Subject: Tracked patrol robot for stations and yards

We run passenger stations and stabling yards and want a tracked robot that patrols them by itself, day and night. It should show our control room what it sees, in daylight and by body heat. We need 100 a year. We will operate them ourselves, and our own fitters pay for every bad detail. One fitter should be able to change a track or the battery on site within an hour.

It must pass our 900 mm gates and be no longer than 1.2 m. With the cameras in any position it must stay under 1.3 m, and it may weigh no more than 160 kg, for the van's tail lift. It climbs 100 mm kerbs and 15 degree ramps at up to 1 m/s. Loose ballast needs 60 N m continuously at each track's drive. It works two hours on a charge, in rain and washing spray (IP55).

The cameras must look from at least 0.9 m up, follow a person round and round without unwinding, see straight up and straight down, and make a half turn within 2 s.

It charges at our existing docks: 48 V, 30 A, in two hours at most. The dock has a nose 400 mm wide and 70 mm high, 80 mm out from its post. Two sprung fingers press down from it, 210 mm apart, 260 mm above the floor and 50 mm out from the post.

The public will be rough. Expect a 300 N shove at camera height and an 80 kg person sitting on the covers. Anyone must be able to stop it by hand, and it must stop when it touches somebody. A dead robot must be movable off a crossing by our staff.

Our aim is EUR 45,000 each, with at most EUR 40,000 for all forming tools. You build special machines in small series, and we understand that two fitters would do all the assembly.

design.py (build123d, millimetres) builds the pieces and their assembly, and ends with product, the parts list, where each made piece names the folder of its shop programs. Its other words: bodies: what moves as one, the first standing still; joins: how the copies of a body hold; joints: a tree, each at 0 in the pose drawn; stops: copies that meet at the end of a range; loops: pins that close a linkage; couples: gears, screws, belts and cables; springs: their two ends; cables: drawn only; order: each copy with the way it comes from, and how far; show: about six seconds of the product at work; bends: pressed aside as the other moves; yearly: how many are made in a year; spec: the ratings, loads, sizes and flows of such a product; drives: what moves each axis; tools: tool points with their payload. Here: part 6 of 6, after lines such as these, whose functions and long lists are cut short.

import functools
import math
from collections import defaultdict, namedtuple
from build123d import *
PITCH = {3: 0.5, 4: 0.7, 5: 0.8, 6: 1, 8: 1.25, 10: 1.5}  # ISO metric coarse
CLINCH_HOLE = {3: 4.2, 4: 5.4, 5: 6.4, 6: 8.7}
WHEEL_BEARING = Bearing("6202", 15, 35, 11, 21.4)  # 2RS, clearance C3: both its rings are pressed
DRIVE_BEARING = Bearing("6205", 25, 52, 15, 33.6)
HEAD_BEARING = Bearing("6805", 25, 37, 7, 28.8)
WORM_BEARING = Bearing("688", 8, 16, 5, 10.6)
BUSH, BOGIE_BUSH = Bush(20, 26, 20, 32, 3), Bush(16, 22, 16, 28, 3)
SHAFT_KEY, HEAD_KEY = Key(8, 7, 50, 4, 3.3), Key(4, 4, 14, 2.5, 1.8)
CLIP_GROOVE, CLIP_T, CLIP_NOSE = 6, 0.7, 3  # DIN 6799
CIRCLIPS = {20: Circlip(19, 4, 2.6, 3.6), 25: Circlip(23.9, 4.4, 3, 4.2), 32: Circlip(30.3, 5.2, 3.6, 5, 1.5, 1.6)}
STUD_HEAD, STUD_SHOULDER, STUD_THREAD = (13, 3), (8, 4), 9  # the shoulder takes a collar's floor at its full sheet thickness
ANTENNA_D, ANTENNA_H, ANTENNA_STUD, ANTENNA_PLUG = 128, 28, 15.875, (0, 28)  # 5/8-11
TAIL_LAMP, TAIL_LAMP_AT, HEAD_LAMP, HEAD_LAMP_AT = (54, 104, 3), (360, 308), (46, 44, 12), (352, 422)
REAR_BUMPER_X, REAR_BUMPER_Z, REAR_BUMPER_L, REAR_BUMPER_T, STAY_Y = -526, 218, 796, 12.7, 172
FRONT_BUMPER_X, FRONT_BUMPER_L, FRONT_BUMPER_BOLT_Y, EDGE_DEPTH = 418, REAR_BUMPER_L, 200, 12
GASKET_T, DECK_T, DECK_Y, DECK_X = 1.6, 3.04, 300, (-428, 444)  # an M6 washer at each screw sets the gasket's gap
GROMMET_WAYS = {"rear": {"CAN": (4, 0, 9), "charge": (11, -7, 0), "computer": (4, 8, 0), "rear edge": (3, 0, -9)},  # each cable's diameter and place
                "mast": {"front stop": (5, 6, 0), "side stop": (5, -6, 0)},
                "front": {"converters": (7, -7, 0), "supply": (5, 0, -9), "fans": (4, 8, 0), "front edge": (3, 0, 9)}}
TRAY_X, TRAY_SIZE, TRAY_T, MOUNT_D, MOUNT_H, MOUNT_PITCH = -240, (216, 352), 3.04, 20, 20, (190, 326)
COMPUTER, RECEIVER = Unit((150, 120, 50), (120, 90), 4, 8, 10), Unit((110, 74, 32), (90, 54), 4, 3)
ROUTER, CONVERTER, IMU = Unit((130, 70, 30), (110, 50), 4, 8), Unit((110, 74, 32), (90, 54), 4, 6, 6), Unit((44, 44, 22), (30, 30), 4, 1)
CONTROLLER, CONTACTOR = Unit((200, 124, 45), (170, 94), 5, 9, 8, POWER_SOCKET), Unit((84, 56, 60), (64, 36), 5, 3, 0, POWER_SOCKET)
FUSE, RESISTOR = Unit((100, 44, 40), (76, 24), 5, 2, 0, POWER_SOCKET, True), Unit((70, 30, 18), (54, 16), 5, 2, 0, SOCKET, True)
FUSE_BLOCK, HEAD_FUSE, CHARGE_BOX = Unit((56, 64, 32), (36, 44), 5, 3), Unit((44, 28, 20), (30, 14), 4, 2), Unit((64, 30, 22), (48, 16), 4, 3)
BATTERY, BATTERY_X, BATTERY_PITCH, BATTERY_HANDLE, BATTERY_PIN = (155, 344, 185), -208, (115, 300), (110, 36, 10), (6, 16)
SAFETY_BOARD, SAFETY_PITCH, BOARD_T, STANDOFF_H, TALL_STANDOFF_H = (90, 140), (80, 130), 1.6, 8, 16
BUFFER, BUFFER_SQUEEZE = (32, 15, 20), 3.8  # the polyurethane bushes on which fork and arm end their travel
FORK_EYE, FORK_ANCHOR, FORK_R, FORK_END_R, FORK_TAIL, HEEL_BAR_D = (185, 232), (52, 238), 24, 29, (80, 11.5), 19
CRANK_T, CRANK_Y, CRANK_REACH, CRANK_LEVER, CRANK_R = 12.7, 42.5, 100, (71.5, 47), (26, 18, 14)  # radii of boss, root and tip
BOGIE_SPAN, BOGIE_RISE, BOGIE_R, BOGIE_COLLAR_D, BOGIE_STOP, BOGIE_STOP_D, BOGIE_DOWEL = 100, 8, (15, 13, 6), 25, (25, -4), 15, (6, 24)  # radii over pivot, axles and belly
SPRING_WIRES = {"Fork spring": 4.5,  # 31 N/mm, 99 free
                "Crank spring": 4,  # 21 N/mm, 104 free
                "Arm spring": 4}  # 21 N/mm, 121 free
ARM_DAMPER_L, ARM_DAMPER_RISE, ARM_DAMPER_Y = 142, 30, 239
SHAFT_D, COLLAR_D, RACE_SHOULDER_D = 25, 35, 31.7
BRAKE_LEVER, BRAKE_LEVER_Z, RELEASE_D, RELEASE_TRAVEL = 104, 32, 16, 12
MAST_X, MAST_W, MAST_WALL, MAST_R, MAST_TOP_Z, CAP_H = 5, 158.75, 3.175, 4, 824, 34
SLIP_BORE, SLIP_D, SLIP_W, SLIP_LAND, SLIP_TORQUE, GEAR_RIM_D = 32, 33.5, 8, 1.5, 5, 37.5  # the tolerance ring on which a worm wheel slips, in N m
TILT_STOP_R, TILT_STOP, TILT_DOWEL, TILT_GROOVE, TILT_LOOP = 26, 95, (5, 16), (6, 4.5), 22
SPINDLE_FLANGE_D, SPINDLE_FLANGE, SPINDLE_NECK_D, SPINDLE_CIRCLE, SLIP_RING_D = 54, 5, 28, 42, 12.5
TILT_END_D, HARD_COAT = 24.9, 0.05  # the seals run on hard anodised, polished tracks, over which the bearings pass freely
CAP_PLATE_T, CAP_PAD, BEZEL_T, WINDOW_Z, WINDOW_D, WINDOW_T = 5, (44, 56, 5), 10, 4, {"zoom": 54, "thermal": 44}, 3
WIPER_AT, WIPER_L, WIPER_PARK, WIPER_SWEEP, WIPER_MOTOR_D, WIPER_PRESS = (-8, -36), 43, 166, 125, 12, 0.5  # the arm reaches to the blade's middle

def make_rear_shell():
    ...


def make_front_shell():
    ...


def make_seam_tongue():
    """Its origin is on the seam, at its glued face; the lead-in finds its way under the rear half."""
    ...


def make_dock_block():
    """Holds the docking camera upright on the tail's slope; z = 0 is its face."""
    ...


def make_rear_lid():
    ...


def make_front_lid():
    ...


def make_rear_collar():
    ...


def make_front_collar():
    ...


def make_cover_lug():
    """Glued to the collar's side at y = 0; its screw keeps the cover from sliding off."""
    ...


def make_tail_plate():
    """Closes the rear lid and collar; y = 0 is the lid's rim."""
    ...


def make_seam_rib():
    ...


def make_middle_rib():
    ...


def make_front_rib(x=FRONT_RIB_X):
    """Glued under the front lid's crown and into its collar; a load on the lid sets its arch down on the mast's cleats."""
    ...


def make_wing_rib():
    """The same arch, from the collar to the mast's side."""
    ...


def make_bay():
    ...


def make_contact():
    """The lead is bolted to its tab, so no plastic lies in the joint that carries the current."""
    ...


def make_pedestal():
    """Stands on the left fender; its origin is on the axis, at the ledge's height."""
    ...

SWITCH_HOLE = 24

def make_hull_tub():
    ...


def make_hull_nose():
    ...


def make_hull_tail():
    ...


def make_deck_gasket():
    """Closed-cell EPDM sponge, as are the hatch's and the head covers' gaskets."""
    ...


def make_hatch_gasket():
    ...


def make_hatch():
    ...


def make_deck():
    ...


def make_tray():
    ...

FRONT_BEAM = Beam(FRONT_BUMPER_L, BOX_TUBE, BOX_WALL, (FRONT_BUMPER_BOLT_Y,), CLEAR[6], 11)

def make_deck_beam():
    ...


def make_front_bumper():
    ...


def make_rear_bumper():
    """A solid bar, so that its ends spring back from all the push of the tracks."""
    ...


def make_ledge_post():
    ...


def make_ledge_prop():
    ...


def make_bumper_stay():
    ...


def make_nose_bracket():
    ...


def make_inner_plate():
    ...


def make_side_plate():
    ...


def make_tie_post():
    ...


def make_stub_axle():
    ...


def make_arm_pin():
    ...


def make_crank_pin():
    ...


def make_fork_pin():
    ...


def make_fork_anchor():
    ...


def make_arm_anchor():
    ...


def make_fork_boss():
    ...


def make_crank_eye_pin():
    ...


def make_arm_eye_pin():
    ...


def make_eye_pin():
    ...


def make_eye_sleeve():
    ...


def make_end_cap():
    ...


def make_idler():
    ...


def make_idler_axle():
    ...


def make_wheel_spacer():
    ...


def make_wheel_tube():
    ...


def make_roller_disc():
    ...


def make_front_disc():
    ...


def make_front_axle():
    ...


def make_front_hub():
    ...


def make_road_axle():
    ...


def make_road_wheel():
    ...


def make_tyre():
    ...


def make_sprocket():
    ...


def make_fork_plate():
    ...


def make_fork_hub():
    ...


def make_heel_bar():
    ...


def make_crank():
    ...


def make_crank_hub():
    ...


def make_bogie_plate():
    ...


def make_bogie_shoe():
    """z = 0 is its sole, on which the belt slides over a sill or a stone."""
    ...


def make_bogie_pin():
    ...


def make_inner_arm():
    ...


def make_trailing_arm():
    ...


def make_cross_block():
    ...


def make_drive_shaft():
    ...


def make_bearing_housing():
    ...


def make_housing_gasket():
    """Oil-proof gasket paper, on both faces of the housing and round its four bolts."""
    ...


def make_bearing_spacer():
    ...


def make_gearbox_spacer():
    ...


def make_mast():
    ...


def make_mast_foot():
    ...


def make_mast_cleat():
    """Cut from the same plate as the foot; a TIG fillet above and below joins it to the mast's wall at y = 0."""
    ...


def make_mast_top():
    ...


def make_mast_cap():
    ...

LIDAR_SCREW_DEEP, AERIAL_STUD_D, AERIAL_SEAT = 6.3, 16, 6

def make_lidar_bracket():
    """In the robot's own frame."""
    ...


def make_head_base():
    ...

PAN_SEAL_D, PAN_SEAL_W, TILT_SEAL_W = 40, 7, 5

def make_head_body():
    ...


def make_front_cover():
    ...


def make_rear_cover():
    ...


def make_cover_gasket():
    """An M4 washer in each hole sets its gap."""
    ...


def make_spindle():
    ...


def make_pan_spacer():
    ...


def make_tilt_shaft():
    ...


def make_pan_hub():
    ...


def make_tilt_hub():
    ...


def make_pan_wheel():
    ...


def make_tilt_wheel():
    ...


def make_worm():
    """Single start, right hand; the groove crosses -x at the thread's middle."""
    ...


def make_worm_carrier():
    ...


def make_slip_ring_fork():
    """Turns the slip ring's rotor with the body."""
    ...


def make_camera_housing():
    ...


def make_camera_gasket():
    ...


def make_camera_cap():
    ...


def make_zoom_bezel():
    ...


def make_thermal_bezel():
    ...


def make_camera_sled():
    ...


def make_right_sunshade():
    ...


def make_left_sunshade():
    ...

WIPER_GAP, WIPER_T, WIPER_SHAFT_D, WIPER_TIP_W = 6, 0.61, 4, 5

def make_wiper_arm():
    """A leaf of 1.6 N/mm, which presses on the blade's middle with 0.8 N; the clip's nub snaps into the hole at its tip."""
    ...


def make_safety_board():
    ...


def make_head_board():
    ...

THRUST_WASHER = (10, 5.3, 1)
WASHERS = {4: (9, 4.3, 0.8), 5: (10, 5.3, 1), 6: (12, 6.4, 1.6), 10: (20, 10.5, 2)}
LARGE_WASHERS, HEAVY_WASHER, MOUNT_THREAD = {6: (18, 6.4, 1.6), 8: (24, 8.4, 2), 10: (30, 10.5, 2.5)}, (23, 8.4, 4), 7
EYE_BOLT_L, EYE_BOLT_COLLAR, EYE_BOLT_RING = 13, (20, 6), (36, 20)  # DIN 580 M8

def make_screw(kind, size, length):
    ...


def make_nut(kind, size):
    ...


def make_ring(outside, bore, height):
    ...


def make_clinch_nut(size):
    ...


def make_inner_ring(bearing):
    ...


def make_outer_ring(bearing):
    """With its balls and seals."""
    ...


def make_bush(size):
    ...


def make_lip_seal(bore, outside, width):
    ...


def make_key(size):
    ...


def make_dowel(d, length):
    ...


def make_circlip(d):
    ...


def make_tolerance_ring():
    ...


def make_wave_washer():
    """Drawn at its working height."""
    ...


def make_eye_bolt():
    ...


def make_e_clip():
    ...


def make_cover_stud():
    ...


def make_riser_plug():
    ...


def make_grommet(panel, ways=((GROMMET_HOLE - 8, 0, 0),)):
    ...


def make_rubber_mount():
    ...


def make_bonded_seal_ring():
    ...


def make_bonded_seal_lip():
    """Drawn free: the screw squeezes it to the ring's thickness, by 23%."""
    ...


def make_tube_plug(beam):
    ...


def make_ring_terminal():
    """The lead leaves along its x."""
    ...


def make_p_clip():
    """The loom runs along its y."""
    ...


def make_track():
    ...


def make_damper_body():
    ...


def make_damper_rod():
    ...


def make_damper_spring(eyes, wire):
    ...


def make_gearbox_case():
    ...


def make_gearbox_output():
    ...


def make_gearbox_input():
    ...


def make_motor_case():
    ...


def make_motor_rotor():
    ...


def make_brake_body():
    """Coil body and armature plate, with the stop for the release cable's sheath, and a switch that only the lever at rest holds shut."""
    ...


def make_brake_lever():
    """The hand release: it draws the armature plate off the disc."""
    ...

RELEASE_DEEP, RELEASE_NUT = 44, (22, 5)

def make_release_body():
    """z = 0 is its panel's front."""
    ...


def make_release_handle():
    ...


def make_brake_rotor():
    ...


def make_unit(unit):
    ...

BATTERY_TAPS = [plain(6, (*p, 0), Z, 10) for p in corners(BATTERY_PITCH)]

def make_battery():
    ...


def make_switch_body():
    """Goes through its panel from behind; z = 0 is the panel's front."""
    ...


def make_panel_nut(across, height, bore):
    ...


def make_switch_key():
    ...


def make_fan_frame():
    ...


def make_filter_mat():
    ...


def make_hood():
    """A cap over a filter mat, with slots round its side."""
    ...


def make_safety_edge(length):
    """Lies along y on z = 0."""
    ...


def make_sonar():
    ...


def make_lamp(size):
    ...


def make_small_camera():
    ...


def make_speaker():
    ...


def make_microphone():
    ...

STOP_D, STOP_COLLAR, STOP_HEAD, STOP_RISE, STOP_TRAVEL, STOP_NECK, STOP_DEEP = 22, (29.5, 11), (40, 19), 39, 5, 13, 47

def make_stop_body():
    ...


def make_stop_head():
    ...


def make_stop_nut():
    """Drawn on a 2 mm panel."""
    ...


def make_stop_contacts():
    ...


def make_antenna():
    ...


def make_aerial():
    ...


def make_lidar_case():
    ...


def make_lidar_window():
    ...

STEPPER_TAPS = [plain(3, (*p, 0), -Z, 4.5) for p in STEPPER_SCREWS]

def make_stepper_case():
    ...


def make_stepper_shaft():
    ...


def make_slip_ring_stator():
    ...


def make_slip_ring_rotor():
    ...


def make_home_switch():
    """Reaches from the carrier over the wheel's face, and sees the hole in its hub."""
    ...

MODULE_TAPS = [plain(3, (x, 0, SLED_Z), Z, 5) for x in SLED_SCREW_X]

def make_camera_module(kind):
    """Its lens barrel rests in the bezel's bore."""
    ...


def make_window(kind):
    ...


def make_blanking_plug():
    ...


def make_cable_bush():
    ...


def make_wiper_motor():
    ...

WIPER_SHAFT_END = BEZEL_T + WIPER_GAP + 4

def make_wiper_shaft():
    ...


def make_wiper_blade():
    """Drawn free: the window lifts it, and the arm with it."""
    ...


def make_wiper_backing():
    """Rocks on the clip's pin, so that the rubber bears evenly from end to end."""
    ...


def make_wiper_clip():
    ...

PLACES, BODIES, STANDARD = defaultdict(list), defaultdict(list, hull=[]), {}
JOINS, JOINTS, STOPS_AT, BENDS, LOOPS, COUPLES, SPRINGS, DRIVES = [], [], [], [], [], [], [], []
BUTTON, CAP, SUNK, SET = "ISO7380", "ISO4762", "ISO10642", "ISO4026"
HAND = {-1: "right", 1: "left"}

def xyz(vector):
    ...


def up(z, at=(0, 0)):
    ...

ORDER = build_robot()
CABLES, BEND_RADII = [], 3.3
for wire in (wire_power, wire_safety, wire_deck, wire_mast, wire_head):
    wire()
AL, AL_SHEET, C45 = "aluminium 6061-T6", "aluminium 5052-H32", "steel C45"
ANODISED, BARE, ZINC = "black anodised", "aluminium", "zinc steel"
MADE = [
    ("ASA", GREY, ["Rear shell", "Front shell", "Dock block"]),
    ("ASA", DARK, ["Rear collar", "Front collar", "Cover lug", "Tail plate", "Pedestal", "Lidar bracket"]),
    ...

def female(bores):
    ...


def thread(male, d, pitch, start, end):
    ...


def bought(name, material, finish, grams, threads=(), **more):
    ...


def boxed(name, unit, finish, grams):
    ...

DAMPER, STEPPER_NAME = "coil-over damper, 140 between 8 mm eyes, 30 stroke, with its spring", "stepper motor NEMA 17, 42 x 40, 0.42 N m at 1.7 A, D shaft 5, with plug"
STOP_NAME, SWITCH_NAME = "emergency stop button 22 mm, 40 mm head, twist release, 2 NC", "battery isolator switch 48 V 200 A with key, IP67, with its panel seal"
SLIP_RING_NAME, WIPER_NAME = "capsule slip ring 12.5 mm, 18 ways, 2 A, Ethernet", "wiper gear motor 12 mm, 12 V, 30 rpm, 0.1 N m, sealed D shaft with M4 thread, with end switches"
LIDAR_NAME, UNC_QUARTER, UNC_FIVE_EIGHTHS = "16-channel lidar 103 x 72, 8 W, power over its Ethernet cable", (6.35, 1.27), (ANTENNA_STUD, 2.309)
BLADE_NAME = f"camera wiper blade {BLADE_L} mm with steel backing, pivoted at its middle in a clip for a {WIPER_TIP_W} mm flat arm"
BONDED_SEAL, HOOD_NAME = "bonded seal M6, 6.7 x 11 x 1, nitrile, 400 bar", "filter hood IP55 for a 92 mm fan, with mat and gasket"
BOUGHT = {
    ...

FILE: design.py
    "Shaft key": bought("parallel key DIN6885 A 8 x 7 x 50, steel C45", C45, "bright steel", 21),
    "Head key": bought("parallel key DIN6885 A 4 x 4 x 14, steel C45", C45, "bright steel", 1.6),
    "Drive seal": bought("rotary shaft seal 35 x 52 x 7, type A, nbr", "rubber", "black rubber", 18),
    "Pan seal": bought("rotary shaft seal 28 x 40 x 7, type A, nbr", "rubber", "black rubber", 9),
    "Tilt seal": bought("lip seal 25 x 37 x 5, nbr", "rubber", "black rubber", 6),
    "Flanged bush": bought("flanged sintered bush 20 x 26 x 20, flange 32 x 3", "sintered bronze SINT-A50, oil-soaked", "bronze", 34),
    "Bogie bush": bought("flanged sintered bush 16 x 22 x 16, flange 28 x 3", "sintered bronze SINT-A50, oil-soaked", "bronze", 23.6),
    "Buffer": bought("polyurethane buffer bush 15 x 32 x 20, 90 Shore A", "rubber PU", "black rubber", 15),
    "Damper body": bought(DAMPER, "aluminium", "black paint", 70),
    "Damper rod": bought(DAMPER, "steel", "chrome", 55),
    **{spring: bought(DAMPER, "spring steel", "black paint", grams) for spring, grams in zip(SPRING_WIRES, (105, 75, 75))},
    "E-clip": {"bought": f"DIN6799 {CLIP_GROOVE}"},
    **{f"Circlip {d}": bought(f"shaft circlip DIN 471 {d} x {clip.thickness}, groove {clip.groove} x {clip.slot}", "spring steel", "blackened steel", grams)
       for (d, clip), grams in zip(CIRCLIPS.items(), (1.3, 1.8, 3.5))},
    "Tolerance ring": bought(f"tolerance ring {SLIP_BORE} x {SLIP_D} x {SLIP_W} for overload protection, slips at {SLIP_TORQUE} N m", "stainless spring steel 301", "stainless steel", 1.6),
    "Wave washer": bought("wave spring washer for bearing 6201, 31.6 x 26.4 x 0.4, 50 N", "spring steel", "bright steel", 0.74, flexible=True),
    "Bogie dowel": bought("hardened dowel pin 6 m6 x 24, steel, ISO 8734", "hardened steel, 60 HRC", "ground steel", 5.3),
    "Tilt dowel": bought("hardened dowel pin 5 m6 x 16, steel, ISO 8734", "hardened steel, 60 HRC", "ground steel", 2.5),
    "Battery pin": {"bought": f"ISO2338 {BATTERY_PIN[0]}x{BATTERY_PIN[1]}"},
    "Eye bolt": bought("eye bolt DIN580 M8, 140 kg, steel C15E, zinc-plated", "forged steel C15E", ZINC, 47, thread(True, 8, PITCH[8], -EYE_BOLT_L, 0)),
    "Cover stud": bought("low-head shoulder screw 8 x 4, M6 x 9", "stainless steel 303", "stainless steel", 6, thread(True, 6, PITCH[6], 0, -STUD_THREAD)),
    **{f"Bearing {b.name} {which} ring": {"bought": f"BEARING {b.name}"} for b in (WHEEL_BEARING, DRIVE_BEARING, HEAD_BEARING, WORM_BEARING) for which in ("inner", "outer")},
    "Battery": bought("lithium battery pack 48 V 40 Ah in an aluminium case with two handles, with 150 A protection board, thermistor and a fused charge port that is dead off the dock",
                      "aluminium", "#27408b paint", 14000, female(BATTERY_TAPS)),
    "Motor controller": boxed("dual brushless motor controller 48 V 2 x 80 A, CAN, two-channel safe torque off", CONTROLLER, ANODISED, 1300),
    "Contactor": boxed("sealed contactor 48 V 200 A, 24 V coil, with mirror contact", CONTACTOR, "black plastic", 430),
    "Precharge resistor": boxed("aluminium-housed resistor 47 ohm 50 W", RESISTOR, "gold anodised", 60),
    "Fuse holder": boxed("bolt-down fuse 150 A 58 V in its holder", FUSE, "black plastic", 130),
    "Head fuse": boxed("sealed blade fuse holder IP67 with a 4 A fuse", HEAD_FUSE, "black plastic", 20),
    "Charge box": boxed("sealed junction box IP67, 2 x 30 A", CHARGE_BOX, "black plastic", 40),
    "Fuse block": boxed("fuse block 15 A 58 V with a minus post", FUSE_BLOCK, "black plastic", 70),
    "Main switch": bought(SWITCH_NAME, "PA6", "black plastic", 150, thread(True, SWITCH_HOLE, 1.5, 0, 12)),
    "Main switch key": bought(SWITCH_NAME, "PA6", "red plastic", 10),
    "Main switch nut": bought(SWITCH_NAME, "PA6", "black plastic", 4, thread(False, SWITCH_HOLE, 1.5, 0, 5)),
    "Navigation computer": boxed("fanless computer IP65, 12 V 35 W, CAN, RS-485, Ethernet", COMPUTER, ANODISED, 900),
    "Video computer": boxed("fanless video computer IP65, 12 V 30 W, four camera inputs, microphone input and 2 x 3 W amplifier", COMPUTER, ANODISED, 900),
    "Satellite receiver": boxed("dual-antenna satellite receiver IP67, USB powered, 3 W", RECEIVER, BARE, 220),
    "Router": boxed("4G and Wi-Fi router IP67 with PoE switch and RS-485 port, 12 V 15 W", ROUTER, "black paint", 300),
    "Inertial unit": boxed("inertial measuring unit IP67, USB powered", IMU, "orange paint", 60),
    "Converter 24 V": boxed("DC converter 48 V to 24 V 6 A, fused, potted", CONVERTER, BARE, 330),
    "Converter 12 V": boxed("DC converter 48 V to 12 V 15 A, fused, potted", CONVERTER, BARE, 330),
    "Fan": bought("fan 92 x 92 x 25 with closed corner posts, 24 V 2.9 W, 87 m3/h", "PBT", "black plastic", 84),
    "Filter hood": bought(HOOD_NAME, "ABS", "black plastic", 37),
    "Filter mat": bought(HOOD_NAME, "open-cell filter foam", "black foam", 3),
    "Rubber mount": bought("rubber buffer mount 20 x 20 M6, two tapped holes", "rubber on steel plates", "black rubber", 17,
                           thread(False, 6, 1, 0, MOUNT_THREAD) + thread(False, 6, 1, MOUNT_H, MOUNT_H - MOUNT_THREAD)),
    "Bonded seal ring": bought(BONDED_SEAL, "zinc steel", "zinc steel", 0.32),
    "Bonded seal lip": bought(BONDED_SEAL, "rubber", "black", 0.023),
    **{f"Large washer M{size}": bought(f"large or penny washer ISO7093 M{size}, {d} x {t}, zinc steel", "mild steel", ZINC, grams)
       for (size, (d, _, t)), grams in zip(LARGE_WASHERS.items(), (2.8, 6.2, 12.2))},
    "Heavy washer": bought("hardened washer DIN 6340 M8, 23 x 4, zinc-plated", "hardened steel", ZINC, 11),
    "Standoff": {"bought": f"STANDOFF M3x{STANDOFF_H}"},
    "Tall standoff": {"bought": f"STANDOFF M3x{TALL_STANDOFF_H}"},
    "Thrust washer": {"bought": "NYLON M5"},
    **{f"{end.title()} cable entry": bought(f"membrane cable entry IP65 for a 40 mm hole, pierced for {len(ways)} cables", "rubber", "black rubber", 11) for end, ways in GROMMET_WAYS.items()},
    "Mast grommet": bought("rubber grommet for a 40 mm hole, 3.2 mm panel", "rubber", "black rubber", 6),
    "Ring terminal": bought("insulated ring terminal DIN 46237 M5 for 6 mm2, tinned copper", "copper", "tin", 2),
    "Loom clip": bought("nylon loom clip 20 mm", "PA6", "black plastic", 2),
    "Riser plug": bought("split cable plug IP65 for an 18 mm hole, for 2 cables", "rubber", "black rubber", 2),
    "Tube plug": bought("plug for 25.4 square tube", "LDPE", "black plastic", 4),
    "Rear safety edge": bought(f"self-adhesive safety edge 25 x 12, {REAR_BUMPER_L} long, two normally closed channels on a four-core lead", "rubber EPDM", "black rubber", 220),
    "Front safety edge": bought(f"self-adhesive safety edge 25 x 12, {FRONT_BUMPER_L} long, two normally closed channels on a four-core lead", "rubber EPDM", "black rubber", 220),
    "Sonar": bought("twin-head ultrasonic sensor 12 V, RS-485", "ABS", "#2a2b2f plastic", 25),
    "Tail lamp": bought("LED tail lamp 24 V 1 W, self-adhesive", "PC", "#46484d plastic", 30),
    "Head lamp": bought("LED head lamp 24 V 3 W, self-adhesive", "PC", "#55585e plastic", 35),
    "Small camera": bought("panel camera 1080p, power over its coaxial cable, 1 W", "ABS", "black plastic", 35),
    "Loudspeaker": bought("weatherproof loudspeaker 50 mm, 8 ohm, 3 W", "steel", "black paint", 30),
    "Microphone": bought("sealed electret microphone 10 mm on a self-adhesive flange", "aluminium", BARE, 3),
    "Stop button body": bought(STOP_NAME, "pa6", "black plastic", 14, thread(True, STOP_D, 1.5, -STOP_NECK, -0.5)),
    "Stop button head": bought(STOP_NAME, "pa6", "red plastic", 14),
    "Stop button nut": bought(STOP_NAME, "pa6", "grey plastic", 4, thread(False, STOP_D, 1.5, -8, -2)),
    "Stop button contacts": bought(STOP_NAME, "pa6", "grey plastic", 28),
    "Antenna": bought("satellite antenna 128 mm, 5/8-11 socket", "ASA", "white plastic", 330, thread(False, *UNC_FIVE_EIGHTHS, 0, 16)),
    "Antenna bolt": bought("hexagon bolt 5/8-11 x 3/4", "steel", ZINC, 65, thread(True, *UNC_FIVE_EIGHTHS, 0, -19)),
    "Aerial": bought("4G and Wi-Fi rod aerial 44 x 183, M16 stud", "ABS", "black plastic", 160, thread(True, AERIAL_STUD_D, 2, 0, -18)),
    "Aerial nut": {"bought": f"ISO4035 M{AERIAL_STUD_D}"},
    "Lidar": bought(LIDAR_NAME, "aluminium", "#8d9096 paint", 780, thread(False, *UNC_QUARTER, 0, 7)),
    "Lidar window": bought(LIDAR_NAME, "PC", "#0b2238 plastic", 50),
    "Lidar screw": bought("socket cap screw 1/4-20 x 1/2", "steel", ZINC, 6, thread(True, *UNC_QUARTER, 0, -12.7)),
    "Stepper": bought(STEPPER_NAME, "steel", "black paint", 276, female(STEPPER_TAPS)),
    "Stepper shaft": bought(STEPPER_NAME, "stainless steel 303", "ground steel", 4),
    "Slip ring": bought(SLIP_RING_NAME, "PBT", "black plastic", 8),
    "Slip ring rotor": bought(SLIP_RING_NAME, "PBT", "black plastic", 3),
    "Home switch": bought("reflective optical switch module 5 V", "FR4", "green plastic", 3),
    "Zoom camera": bought("zoom camera block 30 x, 1080p, 12 V 5 W, Ethernet", "aluminium", "black paint", 280, female(MODULE_TAPS)),
    "Thermal camera": bought("thermal camera core 384 x 288, 12 V 3 W, Ethernet", "aluminium", "black paint", 220, female(MODULE_TAPS)),
    "Zoom window": bought("glass window 54 x 3", "glass", "clear", 17),
    "Thermal window": bought("germanium window 44 x 3", "germanium", "#2b2233 glass", 24),
    "Cable bush": bought("nylon cable bush for a 10 mm hole", "PA6", "black plastic", 0.2),
    "Blanking plug": bought("rubber blanking plug 22 mm", "rubber", "white rubber", 3),
    "Wiper motor": bought(WIPER_NAME, "steel", "steel", 20),
    "Wiper shaft": bought(WIPER_NAME, "steel", "steel", 2, thread(True, WIPER_SHAFT_D, PITCH[4], BEZEL_T, WIPER_SHAFT_END)),
    "Wiper blade": bought(BLADE_NAME, "rubber", "black rubber", 0.3),
    "Wiper backing": bought(BLADE_NAME, "stainless steel", "blackened steel", 2.3),
    "Wiper clip": bought(BLADE_NAME, "PA6", "black plastic", 0.2),
}
PIECES = {**{name: {"folder": name.lower().replace(" ", "_"), "material": material, "finish": finish} for material, finish, names in MADE for name in names}, **BOUGHT, **STANDARD}
PIECES["Wiper arm"]["flexible"] = True


def copies(name, piece):
    return [place * piece for place in PLACES[name]]


if __name__ == "__main__":
    assembly = Compound(children=[
        *copies("Hull tub", make_hull_tub()),  # Hull tub
        *copies("Hull nose", make_hull_nose()),  # Hull nose
        *copies("Hull tail", make_hull_tail()),  # Hull tail
        *copies("Tall standoff", make_ring(CLINCH_HOLE[3], 3, TALL_STANDOFF_H)),  # Tall standoff
        *copies("Battery pin", make_dowel(*BATTERY_PIN)),  # Battery pin
        *copies("Bumper stay", make_bumper_stay()),  # Bumper stay
        *copies("Eye bolt", make_eye_bolt()),  # Eye bolt
        *copies("Large washer M8", make_ring(*LARGE_WASHERS[8])),  # Large washer M8
        *copies("Inner plate", make_inner_plate()),  # Inner plate
        *copies("Stub axle", make_stub_axle()),  # Stub axle
        *copies("Arm pin", make_arm_pin()),  # Arm pin
        *copies("Crank pin", make_crank_pin()),  # Crank pin
        *copies("Fork pin", make_fork_pin()),  # Fork pin
        *copies("Fork anchor", make_fork_anchor()),  # Fork anchor
        *copies("Arm anchor", make_arm_anchor()),  # Arm anchor
        *copies("Large washer M10", make_ring(*LARGE_WASHERS[10])),  # Large washer M10
        *copies("Tie post", make_tie_post()),  # Tie post
        *copies("Buffer", make_ring(*BUFFER)),  # Buffer
        *copies("Motor controller", make_unit(CONTROLLER)),  # Motor controller
        *copies("Contactor", make_unit(CONTACTOR)),  # Contactor
        *copies("Precharge resistor", make_unit(RESISTOR)),  # Precharge resistor
        *copies("Safety board", make_safety_board()),  # Safety board
        *copies("Fuse holder", make_unit(FUSE)),  # Fuse holder
        *copies("Fuse block", make_unit(FUSE_BLOCK)),  # Fuse block
        *copies("Main switch", make_switch_body()),  # Main switch
        *copies("Main switch key", make_switch_key()),  # Main switch key
        *copies("Main switch nut", make_panel_nut(30, 5, SWITCH_HOLE)),  # Main switch nut
        *copies("Release body", make_release_body()),  # Release body
        *copies("Release handle", make_release_handle()),  # Release handle
        *copies("Release nut", make_panel_nut(*RELEASE_NUT, RELEASE_D)),  # Release nut
        *copies("Bearing housing", make_bearing_housing()),  # Bearing housing
        *copies("Bearing 6205 inner ring", make_inner_ring(DRIVE_BEARING)),  # Bearing 6205 inner ring
        *copies("Bearing 6205 outer ring", make_outer_ring(DRIVE_BEARING)),  # Bearing 6205 outer ring
        *copies("Bearing spacer", make_bearing_spacer()),  # Bearing spacer
        *copies("Drive seal", make_lip_seal(COLLAR_D, DRIVE_BEARING.outside, 7)),  # Drive seal
        *copies("Housing gasket", make_housing_gasket()),  # Housing gasket
        *copies("Gearbox spacer", make_gearbox_spacer()),  # Gearbox spacer
        *copies("Gearbox case", make_gearbox_case()),  # Gearbox case
        *copies("Gearbox output", make_gearbox_output()),  # Gearbox output
        *copies("Gearbox input", make_gearbox_input()),  # Gearbox input
        *copies("Motor case", make_motor_case()),  # Motor case
        *copies("Motor rotor", make_motor_rotor()),  # Motor rotor
        *copies("Brake body", make_brake_body()),  # Brake body
        *copies("Brake rotor", make_brake_rotor()),  # Brake rotor
        *copies("Brake lever", make_brake_lever()),  # Brake lever
        *copies("Drive shaft", make_drive_shaft()),  # Drive shaft
        *copies("Shaft key", make_key(SHAFT_KEY)),  # Shaft key
        *copies("End cap", make_end_cap()),  # End cap
        *copies("Sprocket", make_sprocket()),  # Sprocket
        *copies("Inner arm", make_inner_arm()),  # Inner arm
        *copies("Crank hub", make_crank_hub()),  # Crank hub
        *copies("Flanged bush", make_bush(BUSH)),  # Flanged bush
        *copies("Arm eye pin", make_arm_eye_pin()),  # Arm eye pin
        *copies("Large washer M6", make_ring(*LARGE_WASHERS[6])),  # Large washer M6
        *copies("Damper body", make_damper_body()),  # Damper body
        *copies("Damper rod", make_damper_rod()),  # Damper rod
        *copies("Arm spring", make_damper_spring(ARM_DAMPER_L, SPRING_WIRES["Arm spring"])),  # Arm spring
        *copies("E-clip", make_e_clip()),  # E-clip
        *copies("Cross block", make_cross_block()),  # Cross block
        *copies("Idler", make_idler()),  # Idler
        *copies("Idler axle", make_idler_axle()),  # Idler axle
        *copies("Bearing 6202 inner ring", make_inner_ring(WHEEL_BEARING)),  # Bearing 6202 inner ring
        *copies("Bearing 6202 outer ring", make_outer_ring(WHEEL_BEARING)),  # Bearing 6202 outer ring
        *copies("Circlip 20", make_circlip(20)),  # Circlip 20
        *copies("Crank", make_crank()),  # Crank
        *copies("Bogie dowel", make_dowel(*BOGIE_DOWEL)),  # Bogie dowel
        *copies("Crank eye pin", make_crank_eye_pin()),  # Crank eye pin
        *copies("Bogie pin", make_bogie_pin()),  # Bogie pin
        *copies("Bogie plate", make_bogie_plate()),  # Bogie plate
        *copies("Road wheel", make_road_wheel()),  # Road wheel
        *copies("Tyre", make_tyre()),  # Tyre
        *copies("Road axle", make_road_axle()),  # Road axle
        *copies("Bogie bush", make_bush(BOGIE_BUSH)),  # Bogie bush
        *copies("Bogie shoe", make_bogie_shoe()),  # Bogie shoe
        *copies("Crank spring", make_damper_spring(2 * CRANK_LEVER[0], SPRING_WIRES["Crank spring"])),  # Crank spring
        *copies("Fork plate", make_fork_plate()),  # Fork plate
        *copies("Fork hub", make_fork_hub()),  # Fork hub
        *copies("Front hub", make_front_hub()),  # Front hub
        *copies("Eye pin", make_eye_pin()),  # Eye pin
        *copies("Heel bar", make_heel_bar()),  # Heel bar
        *copies("Fork spring", make_damper_spring(math.dist(FORK_EYE, FORK_ANCHOR), SPRING_WIRES["Fork spring"])),  # Fork spring
        *copies("Eye sleeve", make_eye_sleeve()),  # Eye sleeve
        *copies("Front axle", make_front_axle()),  # Front axle
        *copies("Front disc", make_front_disc()),  # Front disc
        *copies("Heavy washer", make_ring(*HEAVY_WASHER)),  # Heavy washer
        *copies("Wheel tube", make_wheel_tube()),  # Wheel tube
        *copies("Roller disc", make_roller_disc()),  # Roller disc
        *copies("Wheel spacer", make_wheel_spacer()),  # Wheel spacer
        *copies("Track", make_track()),  # Track
        *copies("Side plate", make_side_plate()),  # Side plate
        *copies("Fork boss", make_fork_boss()),  # Fork boss
        *copies("Trailing arm", make_trailing_arm()),  # Trailing arm
        *copies("Deck", make_deck()),  # Deck
        *copies("Rear cable entry", make_grommet(DECK_T, GROMMET_WAYS["rear"].values())),  # Rear cable entry
        *copies("Mast cable entry", make_grommet(DECK_T, GROMMET_WAYS["mast"].values())),  # Mast cable entry
        *copies("Front cable entry", make_grommet(DECK_T, GROMMET_WAYS["front"].values())),  # Front cable entry
        *copies("Mast", make_mast()),  # Mast
        *copies("Mast foot", make_mast_foot()),  # Mast foot
        *copies("Mast top", make_mast_top()),  # Mast top
        *copies("Mast cleat", make_mast_cleat()),  # Mast cleat
        *copies("Loom clip", make_p_clip()),  # Loom clip
        *copies("Stop button body", make_stop_body()),  # Stop button body
        *copies("Stop button head", make_stop_head()),  # Stop button head
        *copies("Stop button nut", make_stop_nut()),  # Stop button nut
        *copies("Stop button contacts", make_stop_contacts()),  # Stop button contacts
        *copies("Mast grommet", make_grommet(MAST_WALL)),  # Mast grommet
        *copies("Deck beam", make_deck_beam()),  # Deck beam
        *copies("Router", make_unit(ROUTER)),  # Router
        *copies("Inertial unit", make_unit(IMU)),  # Inertial unit
        *copies("Converter 24 V", make_unit(CONVERTER)),  # Converter 24 V
        *copies("Converter 12 V", make_unit(CONVERTER)),  # Converter 12 V
        *copies("Head fuse", make_unit(HEAD_FUSE)),  # Head fuse
        *copies("Charge box", make_unit(CHARGE_BOX)),  # Charge box
        *copies("Filter hood", make_hood()),  # Filter hood
        *copies("Filter mat", make_filter_mat()),  # Filter mat
        *copies("Fan", make_fan_frame()),  # Fan
        *copies("Ledge post", make_ledge_post()),  # Ledge post
        *copies("Ledge prop", make_ledge_prop()),  # Ledge prop
        *copies("Nose bracket", make_nose_bracket()),  # Nose bracket
        *copies("Deck gasket", make_deck_gasket()),  # Deck gasket
        *copies("Battery", make_battery()),  # Battery
        *copies("Tray", make_tray()),  # Tray
        *copies("Navigation computer", make_unit(COMPUTER)),  # Navigation computer
        *copies("Video computer", make_unit(COMPUTER)),  # Video computer
        *copies("Satellite receiver", make_unit(RECEIVER)),  # Satellite receiver
        *copies("Hatch", make_hatch()),  # Hatch
        *copies("Rubber mount", make_rubber_mount()),  # Rubber mount
        *copies("Bonded seal ring", make_bonded_seal_ring()),  # Bonded seal ring
        *copies("Bonded seal lip", make_bonded_seal_lip()),  # Bonded seal lip
        *copies("Hatch gasket", make_hatch_gasket()),  # Hatch gasket
        *copies("Rear shell", make_rear_shell()),  # Rear shell
        *copies("Sonar", make_sonar()),  # Sonar
        *copies("Tail lamp", make_lamp(TAIL_LAMP)),  # Tail lamp
        *copies("Dock block", make_dock_block()),  # Dock block
        *copies("Small camera", make_small_camera()),  # Small camera
        *copies("Bay", make_bay()),  # Bay
        *copies("Charging contact", make_contact()),  # Charging contact
        *copies("Ring terminal", make_ring_terminal()),  # Ring terminal
        *copies("Pedestal", make_pedestal()),  # Pedestal
        *copies("Antenna", make_antenna()),  # Antenna
        *copies("Antenna bolt", make_screw("ISO4017", ANTENNA_STUD, 19)),  # Antenna bolt
        *copies("Cover stud", make_cover_stud()),  # Cover stud
        *copies("Front shell", make_front_shell()),  # Front shell
        *copies("Head lamp", make_lamp(HEAD_LAMP)),  # Head lamp
        *copies("Seam tongue", make_seam_tongue()),  # Seam tongue
        *copies("Loudspeaker", make_speaker()),  # Loudspeaker
        *copies("Microphone", make_microphone()),  # Microphone
        *copies("Rear collar", make_rear_collar()),  # Rear collar
        *copies("Cover lug", make_cover_lug()),  # Cover lug
        *copies("Tail plate", make_tail_plate()),  # Tail plate
        *copies("Seam rib", make_seam_rib()),  # Seam rib
        *copies("Middle rib", make_middle_rib()),  # Middle rib
        *copies("Rear lid", make_rear_lid()),  # Rear lid
        *copies("Front collar", make_front_collar()),  # Front collar
        *copies("Wing rib", make_wing_rib()),  # Wing rib
        *copies("Front rib", make_front_rib()),  # Front rib
        *copies("Front lid", make_front_lid()),  # Front lid
        *copies("Rear bumper", make_rear_bumper()),  # Rear bumper
        *copies("Front bumper", make_front_bumper()),  # Front bumper
        *copies("Rear safety edge", make_safety_edge(REAR_BUMPER_L)),  # Rear safety edge
        *copies("Front safety edge", make_safety_edge(FRONT_BUMPER_L)),  # Front safety edge
        *copies("Tube plug", make_tube_plug(FRONT_BEAM)),  # Tube plug
        *copies("Lidar bracket", make_lidar_bracket()),  # Lidar bracket
        *copies("Riser plug", make_riser_plug()),  # Riser plug
        *copies("Lidar", make_lidar_case()),  # Lidar
        *copies("Lidar window", make_lidar_window()),  # Lidar window
        *copies("Lidar screw", make_screw(CAP, 6.35, 12.7)),  # Lidar screw
        *copies("Aerial", make_aerial()),  # Aerial
        *copies("Aerial nut", make_nut("ISO4035", AERIAL_STUD_D)),  # Aerial nut
        *copies("Head body", make_head_body()),  # Head body
        *copies("Bearing 6805 inner ring", make_inner_ring(HEAD_BEARING)),  # Bearing 6805 inner ring
        *copies("Bearing 6805 outer ring", make_outer_ring(HEAD_BEARING)),  # Bearing 6805 outer ring
        *copies("Pan spacer", make_pan_spacer()),  # Pan spacer
        *copies("Pan seal", make_lip_seal(SPINDLE_NECK_D, PAN_SEAL_D, PAN_SEAL_W)),  # Pan seal
        *copies("Wave washer", make_wave_washer()),  # Wave washer
        *copies("Worm carrier", make_worm_carrier()),  # Worm carrier
        *copies("Bearing 688 inner ring", make_inner_ring(WORM_BEARING)),  # Bearing 688 inner ring
        *copies("Bearing 688 outer ring", make_outer_ring(WORM_BEARING)),  # Bearing 688 outer ring
        *copies("Worm", make_worm()),  # Worm
        *copies("Thrust washer", make_ring(*THRUST_WASHER)),  # Thrust washer
        *copies("Stepper", make_stepper_case()),  # Stepper
        *copies("Stepper shaft", make_stepper_shaft()),  # Stepper shaft
        *copies("Home switch", make_home_switch()),  # Home switch
        *copies("Tilt hub", make_tilt_hub()),  # Tilt hub
        *copies("Tolerance ring", make_tolerance_ring()),  # Tolerance ring
        *copies("Tilt wheel", make_tilt_wheel()),  # Tilt wheel
        *copies("Circlip 32", make_circlip(SLIP_BORE)),  # Circlip 32
        *copies("Slip ring fork", make_slip_ring_fork()),  # Slip ring fork
        *copies("Pan hub", make_pan_hub()),  # Pan hub
        *copies("Pan wheel", make_pan_wheel()),  # Pan wheel
        *copies("Tilt shaft", make_tilt_shaft()),  # Tilt shaft
        *copies("Head key", make_key(HEAD_KEY)),  # Head key
        *copies("Circlip 25", make_circlip(25)),  # Circlip 25
        *copies("Tilt seal", make_lip_seal(TILT_END_D, HEAD_BEARING.outside, TILT_SEAL_W)),  # Tilt seal
        *copies("Head base", make_head_base()),  # Head base
        *copies("Spindle", make_spindle()),  # Spindle
        *copies("Slip ring", make_slip_ring_stator()),  # Slip ring
        *copies("Slip ring rotor", make_slip_ring_rotor()),  # Slip ring rotor
        *copies("Rear cover", make_rear_cover()),  # Rear cover
        *copies("Standoff", make_ring(CLINCH_HOLE[3], 3, STANDOFF_H)),  # Standoff
        *copies("Head board", make_head_board()),  # Head board
        *copies("Cover gasket", make_cover_gasket()),  # Cover gasket
        *copies("Front cover", make_front_cover()),  # Front cover
        *copies("Mast cap", make_mast_cap()),  # Mast cap
        *copies("Camera housing", make_camera_housing()),  # Camera housing
        *copies("Tilt dowel", make_dowel(*TILT_DOWEL)),  # Tilt dowel
        *copies("Cable bush", make_cable_bush()),  # Cable bush
        *copies("Blanking plug", make_blanking_plug()),  # Blanking plug
        *copies("Camera cap", make_camera_cap()),  # Camera cap
        *copies("Camera gasket", make_camera_gasket()),  # Camera gasket
        *copies("Camera sled", make_camera_sled()),  # Camera sled
        *copies("Zoom camera", make_camera_module("zoom")),  # Zoom camera
        *copies("Zoom bezel", make_zoom_bezel()),  # Zoom bezel
        *copies("Zoom window", make_window("zoom")),  # Zoom window
        *copies("Wiper motor", make_wiper_motor()),  # Wiper motor
        *copies("Wiper shaft", make_wiper_shaft()),  # Wiper shaft
        *copies("Wiper arm", make_wiper_arm()),  # Wiper arm
        *copies("Wiper clip", make_wiper_clip()),  # Wiper clip
        *copies("Wiper backing", make_wiper_backing()),  # Wiper backing
        *copies("Wiper blade", make_wiper_blade()),  # Wiper blade
        *copies("Right sunshade", make_right_sunshade()),  # Right sunshade
        *copies("Thermal camera", make_camera_module("thermal")),  # Thermal camera
        *copies("Thermal bezel", make_thermal_bezel()),  # Thermal bezel
        *copies("Thermal window", make_window("thermal")),  # Thermal window
        *copies("Left sunshade", make_left_sunshade()),  # Left sunshade
        *copies("Button screw M3x6", make_screw(BUTTON, 3, 6)),  # Button screw M3x6
        *copies("Button screw M3x8", make_screw(BUTTON, 3, 8)),  # Button screw M3x8
        *copies("Button screw M4x10", make_screw(BUTTON, 4, 10)),  # Button screw M4x10

        *copies("Button screw M4x12", make_screw(BUTTON, 4, 12)),  # Button screw M4x12
        *copies("Button screw M4x16", make_screw(BUTTON, 4, 16)),  # Button screw M4x16
        *copies("Button screw M4x40", make_screw(BUTTON, 4, 40)),  # Button screw M4x40
        *copies("Button screw M5x10", make_screw(BUTTON, 5, 10)),  # Button screw M5x10
        *copies("Button screw M5x12", make_screw(BUTTON, 5, 12)),  # Button screw M5x12
        *copies("Button screw M5x16", make_screw(BUTTON, 5, 16)),  # Button screw M5x16
        *copies("Button screw M6x8", make_screw(BUTTON, 6, 8)),  # Button screw M6x8
        *copies("Button screw M6x10", make_screw(BUTTON, 6, 10)),  # Button screw M6x10
        *copies("Button screw M6x12", make_screw(BUTTON, 6, 12)),  # Button screw M6x12
        *copies("Button screw M6x16", make_screw(BUTTON, 6, 16)),  # Button screw M6x16
        *copies("Button screw M6x25", make_screw(BUTTON, 6, 25)),  # Button screw M6x25
        *copies("Button screw M6x35", make_screw(BUTTON, 6, 35)),  # Button screw M6x35
        *copies("Button screw M8x20", make_screw(BUTTON, 8, 20)),  # Button screw M8x20
        *copies("Button screw M8x70", make_screw(BUTTON, 8, 70)),  # Button screw M8x70
        *copies("Button screw M10x16", make_screw(BUTTON, 10, 16)),  # Button screw M10x16
        *copies("Button screw M10x20", make_screw(BUTTON, 10, 20)),  # Button screw M10x20
        *copies("Button screw M10x25", make_screw(BUTTON, 10, 25)),  # Button screw M10x25
        *copies("Cap screw M3x6", make_screw(CAP, 3, 6)),  # Cap screw M3x6
        *copies("Cap screw M3x8", make_screw(CAP, 3, 8)),  # Cap screw M3x8
        *copies("Cap screw M3x10", make_screw(CAP, 3, 10)),  # Cap screw M3x10
        *copies("Cap screw M4x12", make_screw(CAP, 4, 12)),  # Cap screw M4x12
        *copies("Cap screw M5x50", make_screw(CAP, 5, 50)),  # Cap screw M5x50
        *copies("Cap screw M6x16", make_screw(CAP, 6, 16)),  # Cap screw M6x16
        *copies("Cap screw M6x50", make_screw(CAP, 6, 50)),  # Cap screw M6x50
        *copies("Cap screw M8x16", make_screw(CAP, 8, 16)),  # Cap screw M8x16
        *copies("Cap screw M8x25", make_screw(CAP, 8, 25)),  # Cap screw M8x25
        *copies("Clinch nut M5", make_clinch_nut(5)),  # Clinch nut M5
        *copies("Countersunk screw M3x8", make_screw(SUNK, 3, 8)),  # Countersunk screw M3x8
        *copies("Countersunk screw M3x12", make_screw(SUNK, 3, 12)),  # Countersunk screw M3x12
        *copies("Countersunk screw M3x16", make_screw(SUNK, 3, 16)),  # Countersunk screw M3x16
        *copies("Countersunk screw M4x12", make_screw(SUNK, 4, 12)),  # Countersunk screw M4x12
        *copies("Countersunk screw M4x25", make_screw(SUNK, 4, 25)),  # Countersunk screw M4x25
        *copies("Countersunk screw M6x25", make_screw(SUNK, 6, 25)),  # Countersunk screw M6x25
        *copies("Hexagon bolt M6x60", make_screw("ISO4017", 6, 60)),  # Hexagon bolt M6x60
        *copies("Lock nut M4", make_nut("ISO10511", 4)),  # Lock nut M4
        *copies("Lock nut M5", make_nut("ISO10511", 5)),  # Lock nut M5
        *copies("Lock nut M6", make_nut("ISO10511", 6)),  # Lock nut M6
        *copies("Lock nut M8", make_nut("ISO10511", 8)),  # Lock nut M8
        *copies("Nut M8", make_nut("ISO4032", 8)),  # Nut M8
        *copies("Set screw M3x4", make_screw(SET, 3, 4)),  # Set screw M3x4
        *copies("Set screw M4x4", make_screw(SET, 4, 4)),  # Set screw M4x4
        *copies("Set screw M8x20", make_screw(SET, 8, 20)),  # Set screw M8x20
        *copies("Thin nut M4", make_nut("ISO4035", 4)),  # Thin nut M4
        *copies("Thin nut M6", make_nut("ISO4035", 6)),  # Thin nut M6
        *copies("Washer M4", make_ring(*WASHERS[4])),  # Washer M4
        *copies("Washer M5", make_ring(*WASHERS[5])),  # Washer M5
        *copies("Washer M6", make_ring(*WASHERS[6])),  # Washer M6
        *copies("Washer M10", make_ring(*WASHERS[10])),  # Washer M10
    ])

product = {
    "name": "Tracked security patrol robot",
    "yearly": 100,
    "pieces": PIECES,
    "bodies": BODIES,
    "joins": JOINS,
    "joints": JOINTS,
    "stops": STOPS_AT,
    "bends": BENDS,
    "loops": LOOPS,
    "couples": COUPLES,
    "springs": SPRINGS,
    "drives": DRIVES,
    "tools": [{"on": "Zoom window-1", "at": xyz((PLACES["Zoom window"][0] * up(WINDOW_T)).position), "payload_kg": 0}],  # it carries only its own sensors
    # 48 V, 150 A: pack (40 Ah, charged through the bay's two contacts and the charge box) > 150 A fuse > main switch > contactor > controller,
    #     2 x 80 A, all in 25 mm2 > each track motor (26 A rated, 65 A peak) by its orange cable of 6 mm2, and back from the controller to the pack's
    #     minus; Hall sensors and encoder come back by the grey one; commands come by CAN from the navigation computer. The controller
    #     lets the tracks differ by 0.13 m/s at most. The 47 ohm resistor across
    #     the contactor fills the controller's capacitors before it closes, and passes 1 A at most.
    # 48 V, 30 A: dock > the bay's two contacts > charge box > the pack's fused charge port, all in 6 mm2.
    # 48 V, 15 A: main switch and pack's minus > fuse block > both converters, so cameras and radio stay on in a stop.
    # Past the fuse block each cable holds its supply, return and signal cores in one sheath.
    # 24 V, 6 A: converter > safety board > contactor coil (0.2 A), the controller's two torque-off inputs and both brakes (1 A each); converter >
    #     both fans, which draw air through the hull from the hatch's two hoods to their own, and four lamps. All four stop buttons and both
    #     safety edges have a contact in each of the safety board's two relay chains, and the switches on the two brakes' hand releases lie one in
    #     each, all by the yellow cables: any of them cuts the torque, opens the contactor and lets the brakes fall, and nothing can bridge it. One
    #     chain switches plus and the other minus, so a crushed lead blows the 125 mA fuse. The board reads the contactor's mirror contact before each
    #     start, and drops both relays when the navigation computer, which slows the robot to 0.15 m/s near what lidar and sonars see, falls silent.
    #     With no power, the key-locked handle on the nose lifts both brakes; the robot can't start until it is let in again.
    # 12 V, 15 A: converter > both computers and router; converter > 4 A fuse > up the mast > slip ring (two 2 A ways each for plus and minus) >
    #     head board > both steppers (1.2 A, a driver each), home switches, cameras and wiper. The router serves the lidar and the aerial, and through
    #     the slip ring the head board by RS-485 and each camera by Ethernet; the navigation computer the safety board and the two sonar buses by
    #     RS-485, the inertial unit and the satellite receiver with its antennas; the video computer the four small cameras, the microphone and,
    #     from its amplifier, the loudspeakers.
    "cables": CABLES,
    "order": ORDER,
    "show": [{"move": {"right drive": 540, "left drive": 540, "pan": -130}, "seconds": 1.5, "steady": True},
             {"move": {"tilt": -45}, "seconds": 0.8},
             {"move": {"right drive": 900, "left drive": 180, "pan": -20, "tilt": 0}, "seconds": 1.2},  # sped up: the robot's tracks differ by 0.13 m/s at most
             {"move": {"pan": -45, "tilt": 48, "wiper": -WIPER_SWEEP}, "seconds": 1},
             {"move": {"right drive": 1440, "left drive": 720, "pan": 0, "tilt": 0, "wiper": 0}, "seconds": 1.5}],
    "spec": {"size": [1007, 813, 1102],
             "grams": 120000,
             "volts": 48, "ip": 55, "run_hours": 2,
             "loads": [{"joint": f"{hand} drive", "newton_metres": 60} for hand in HAND.values()]},
}
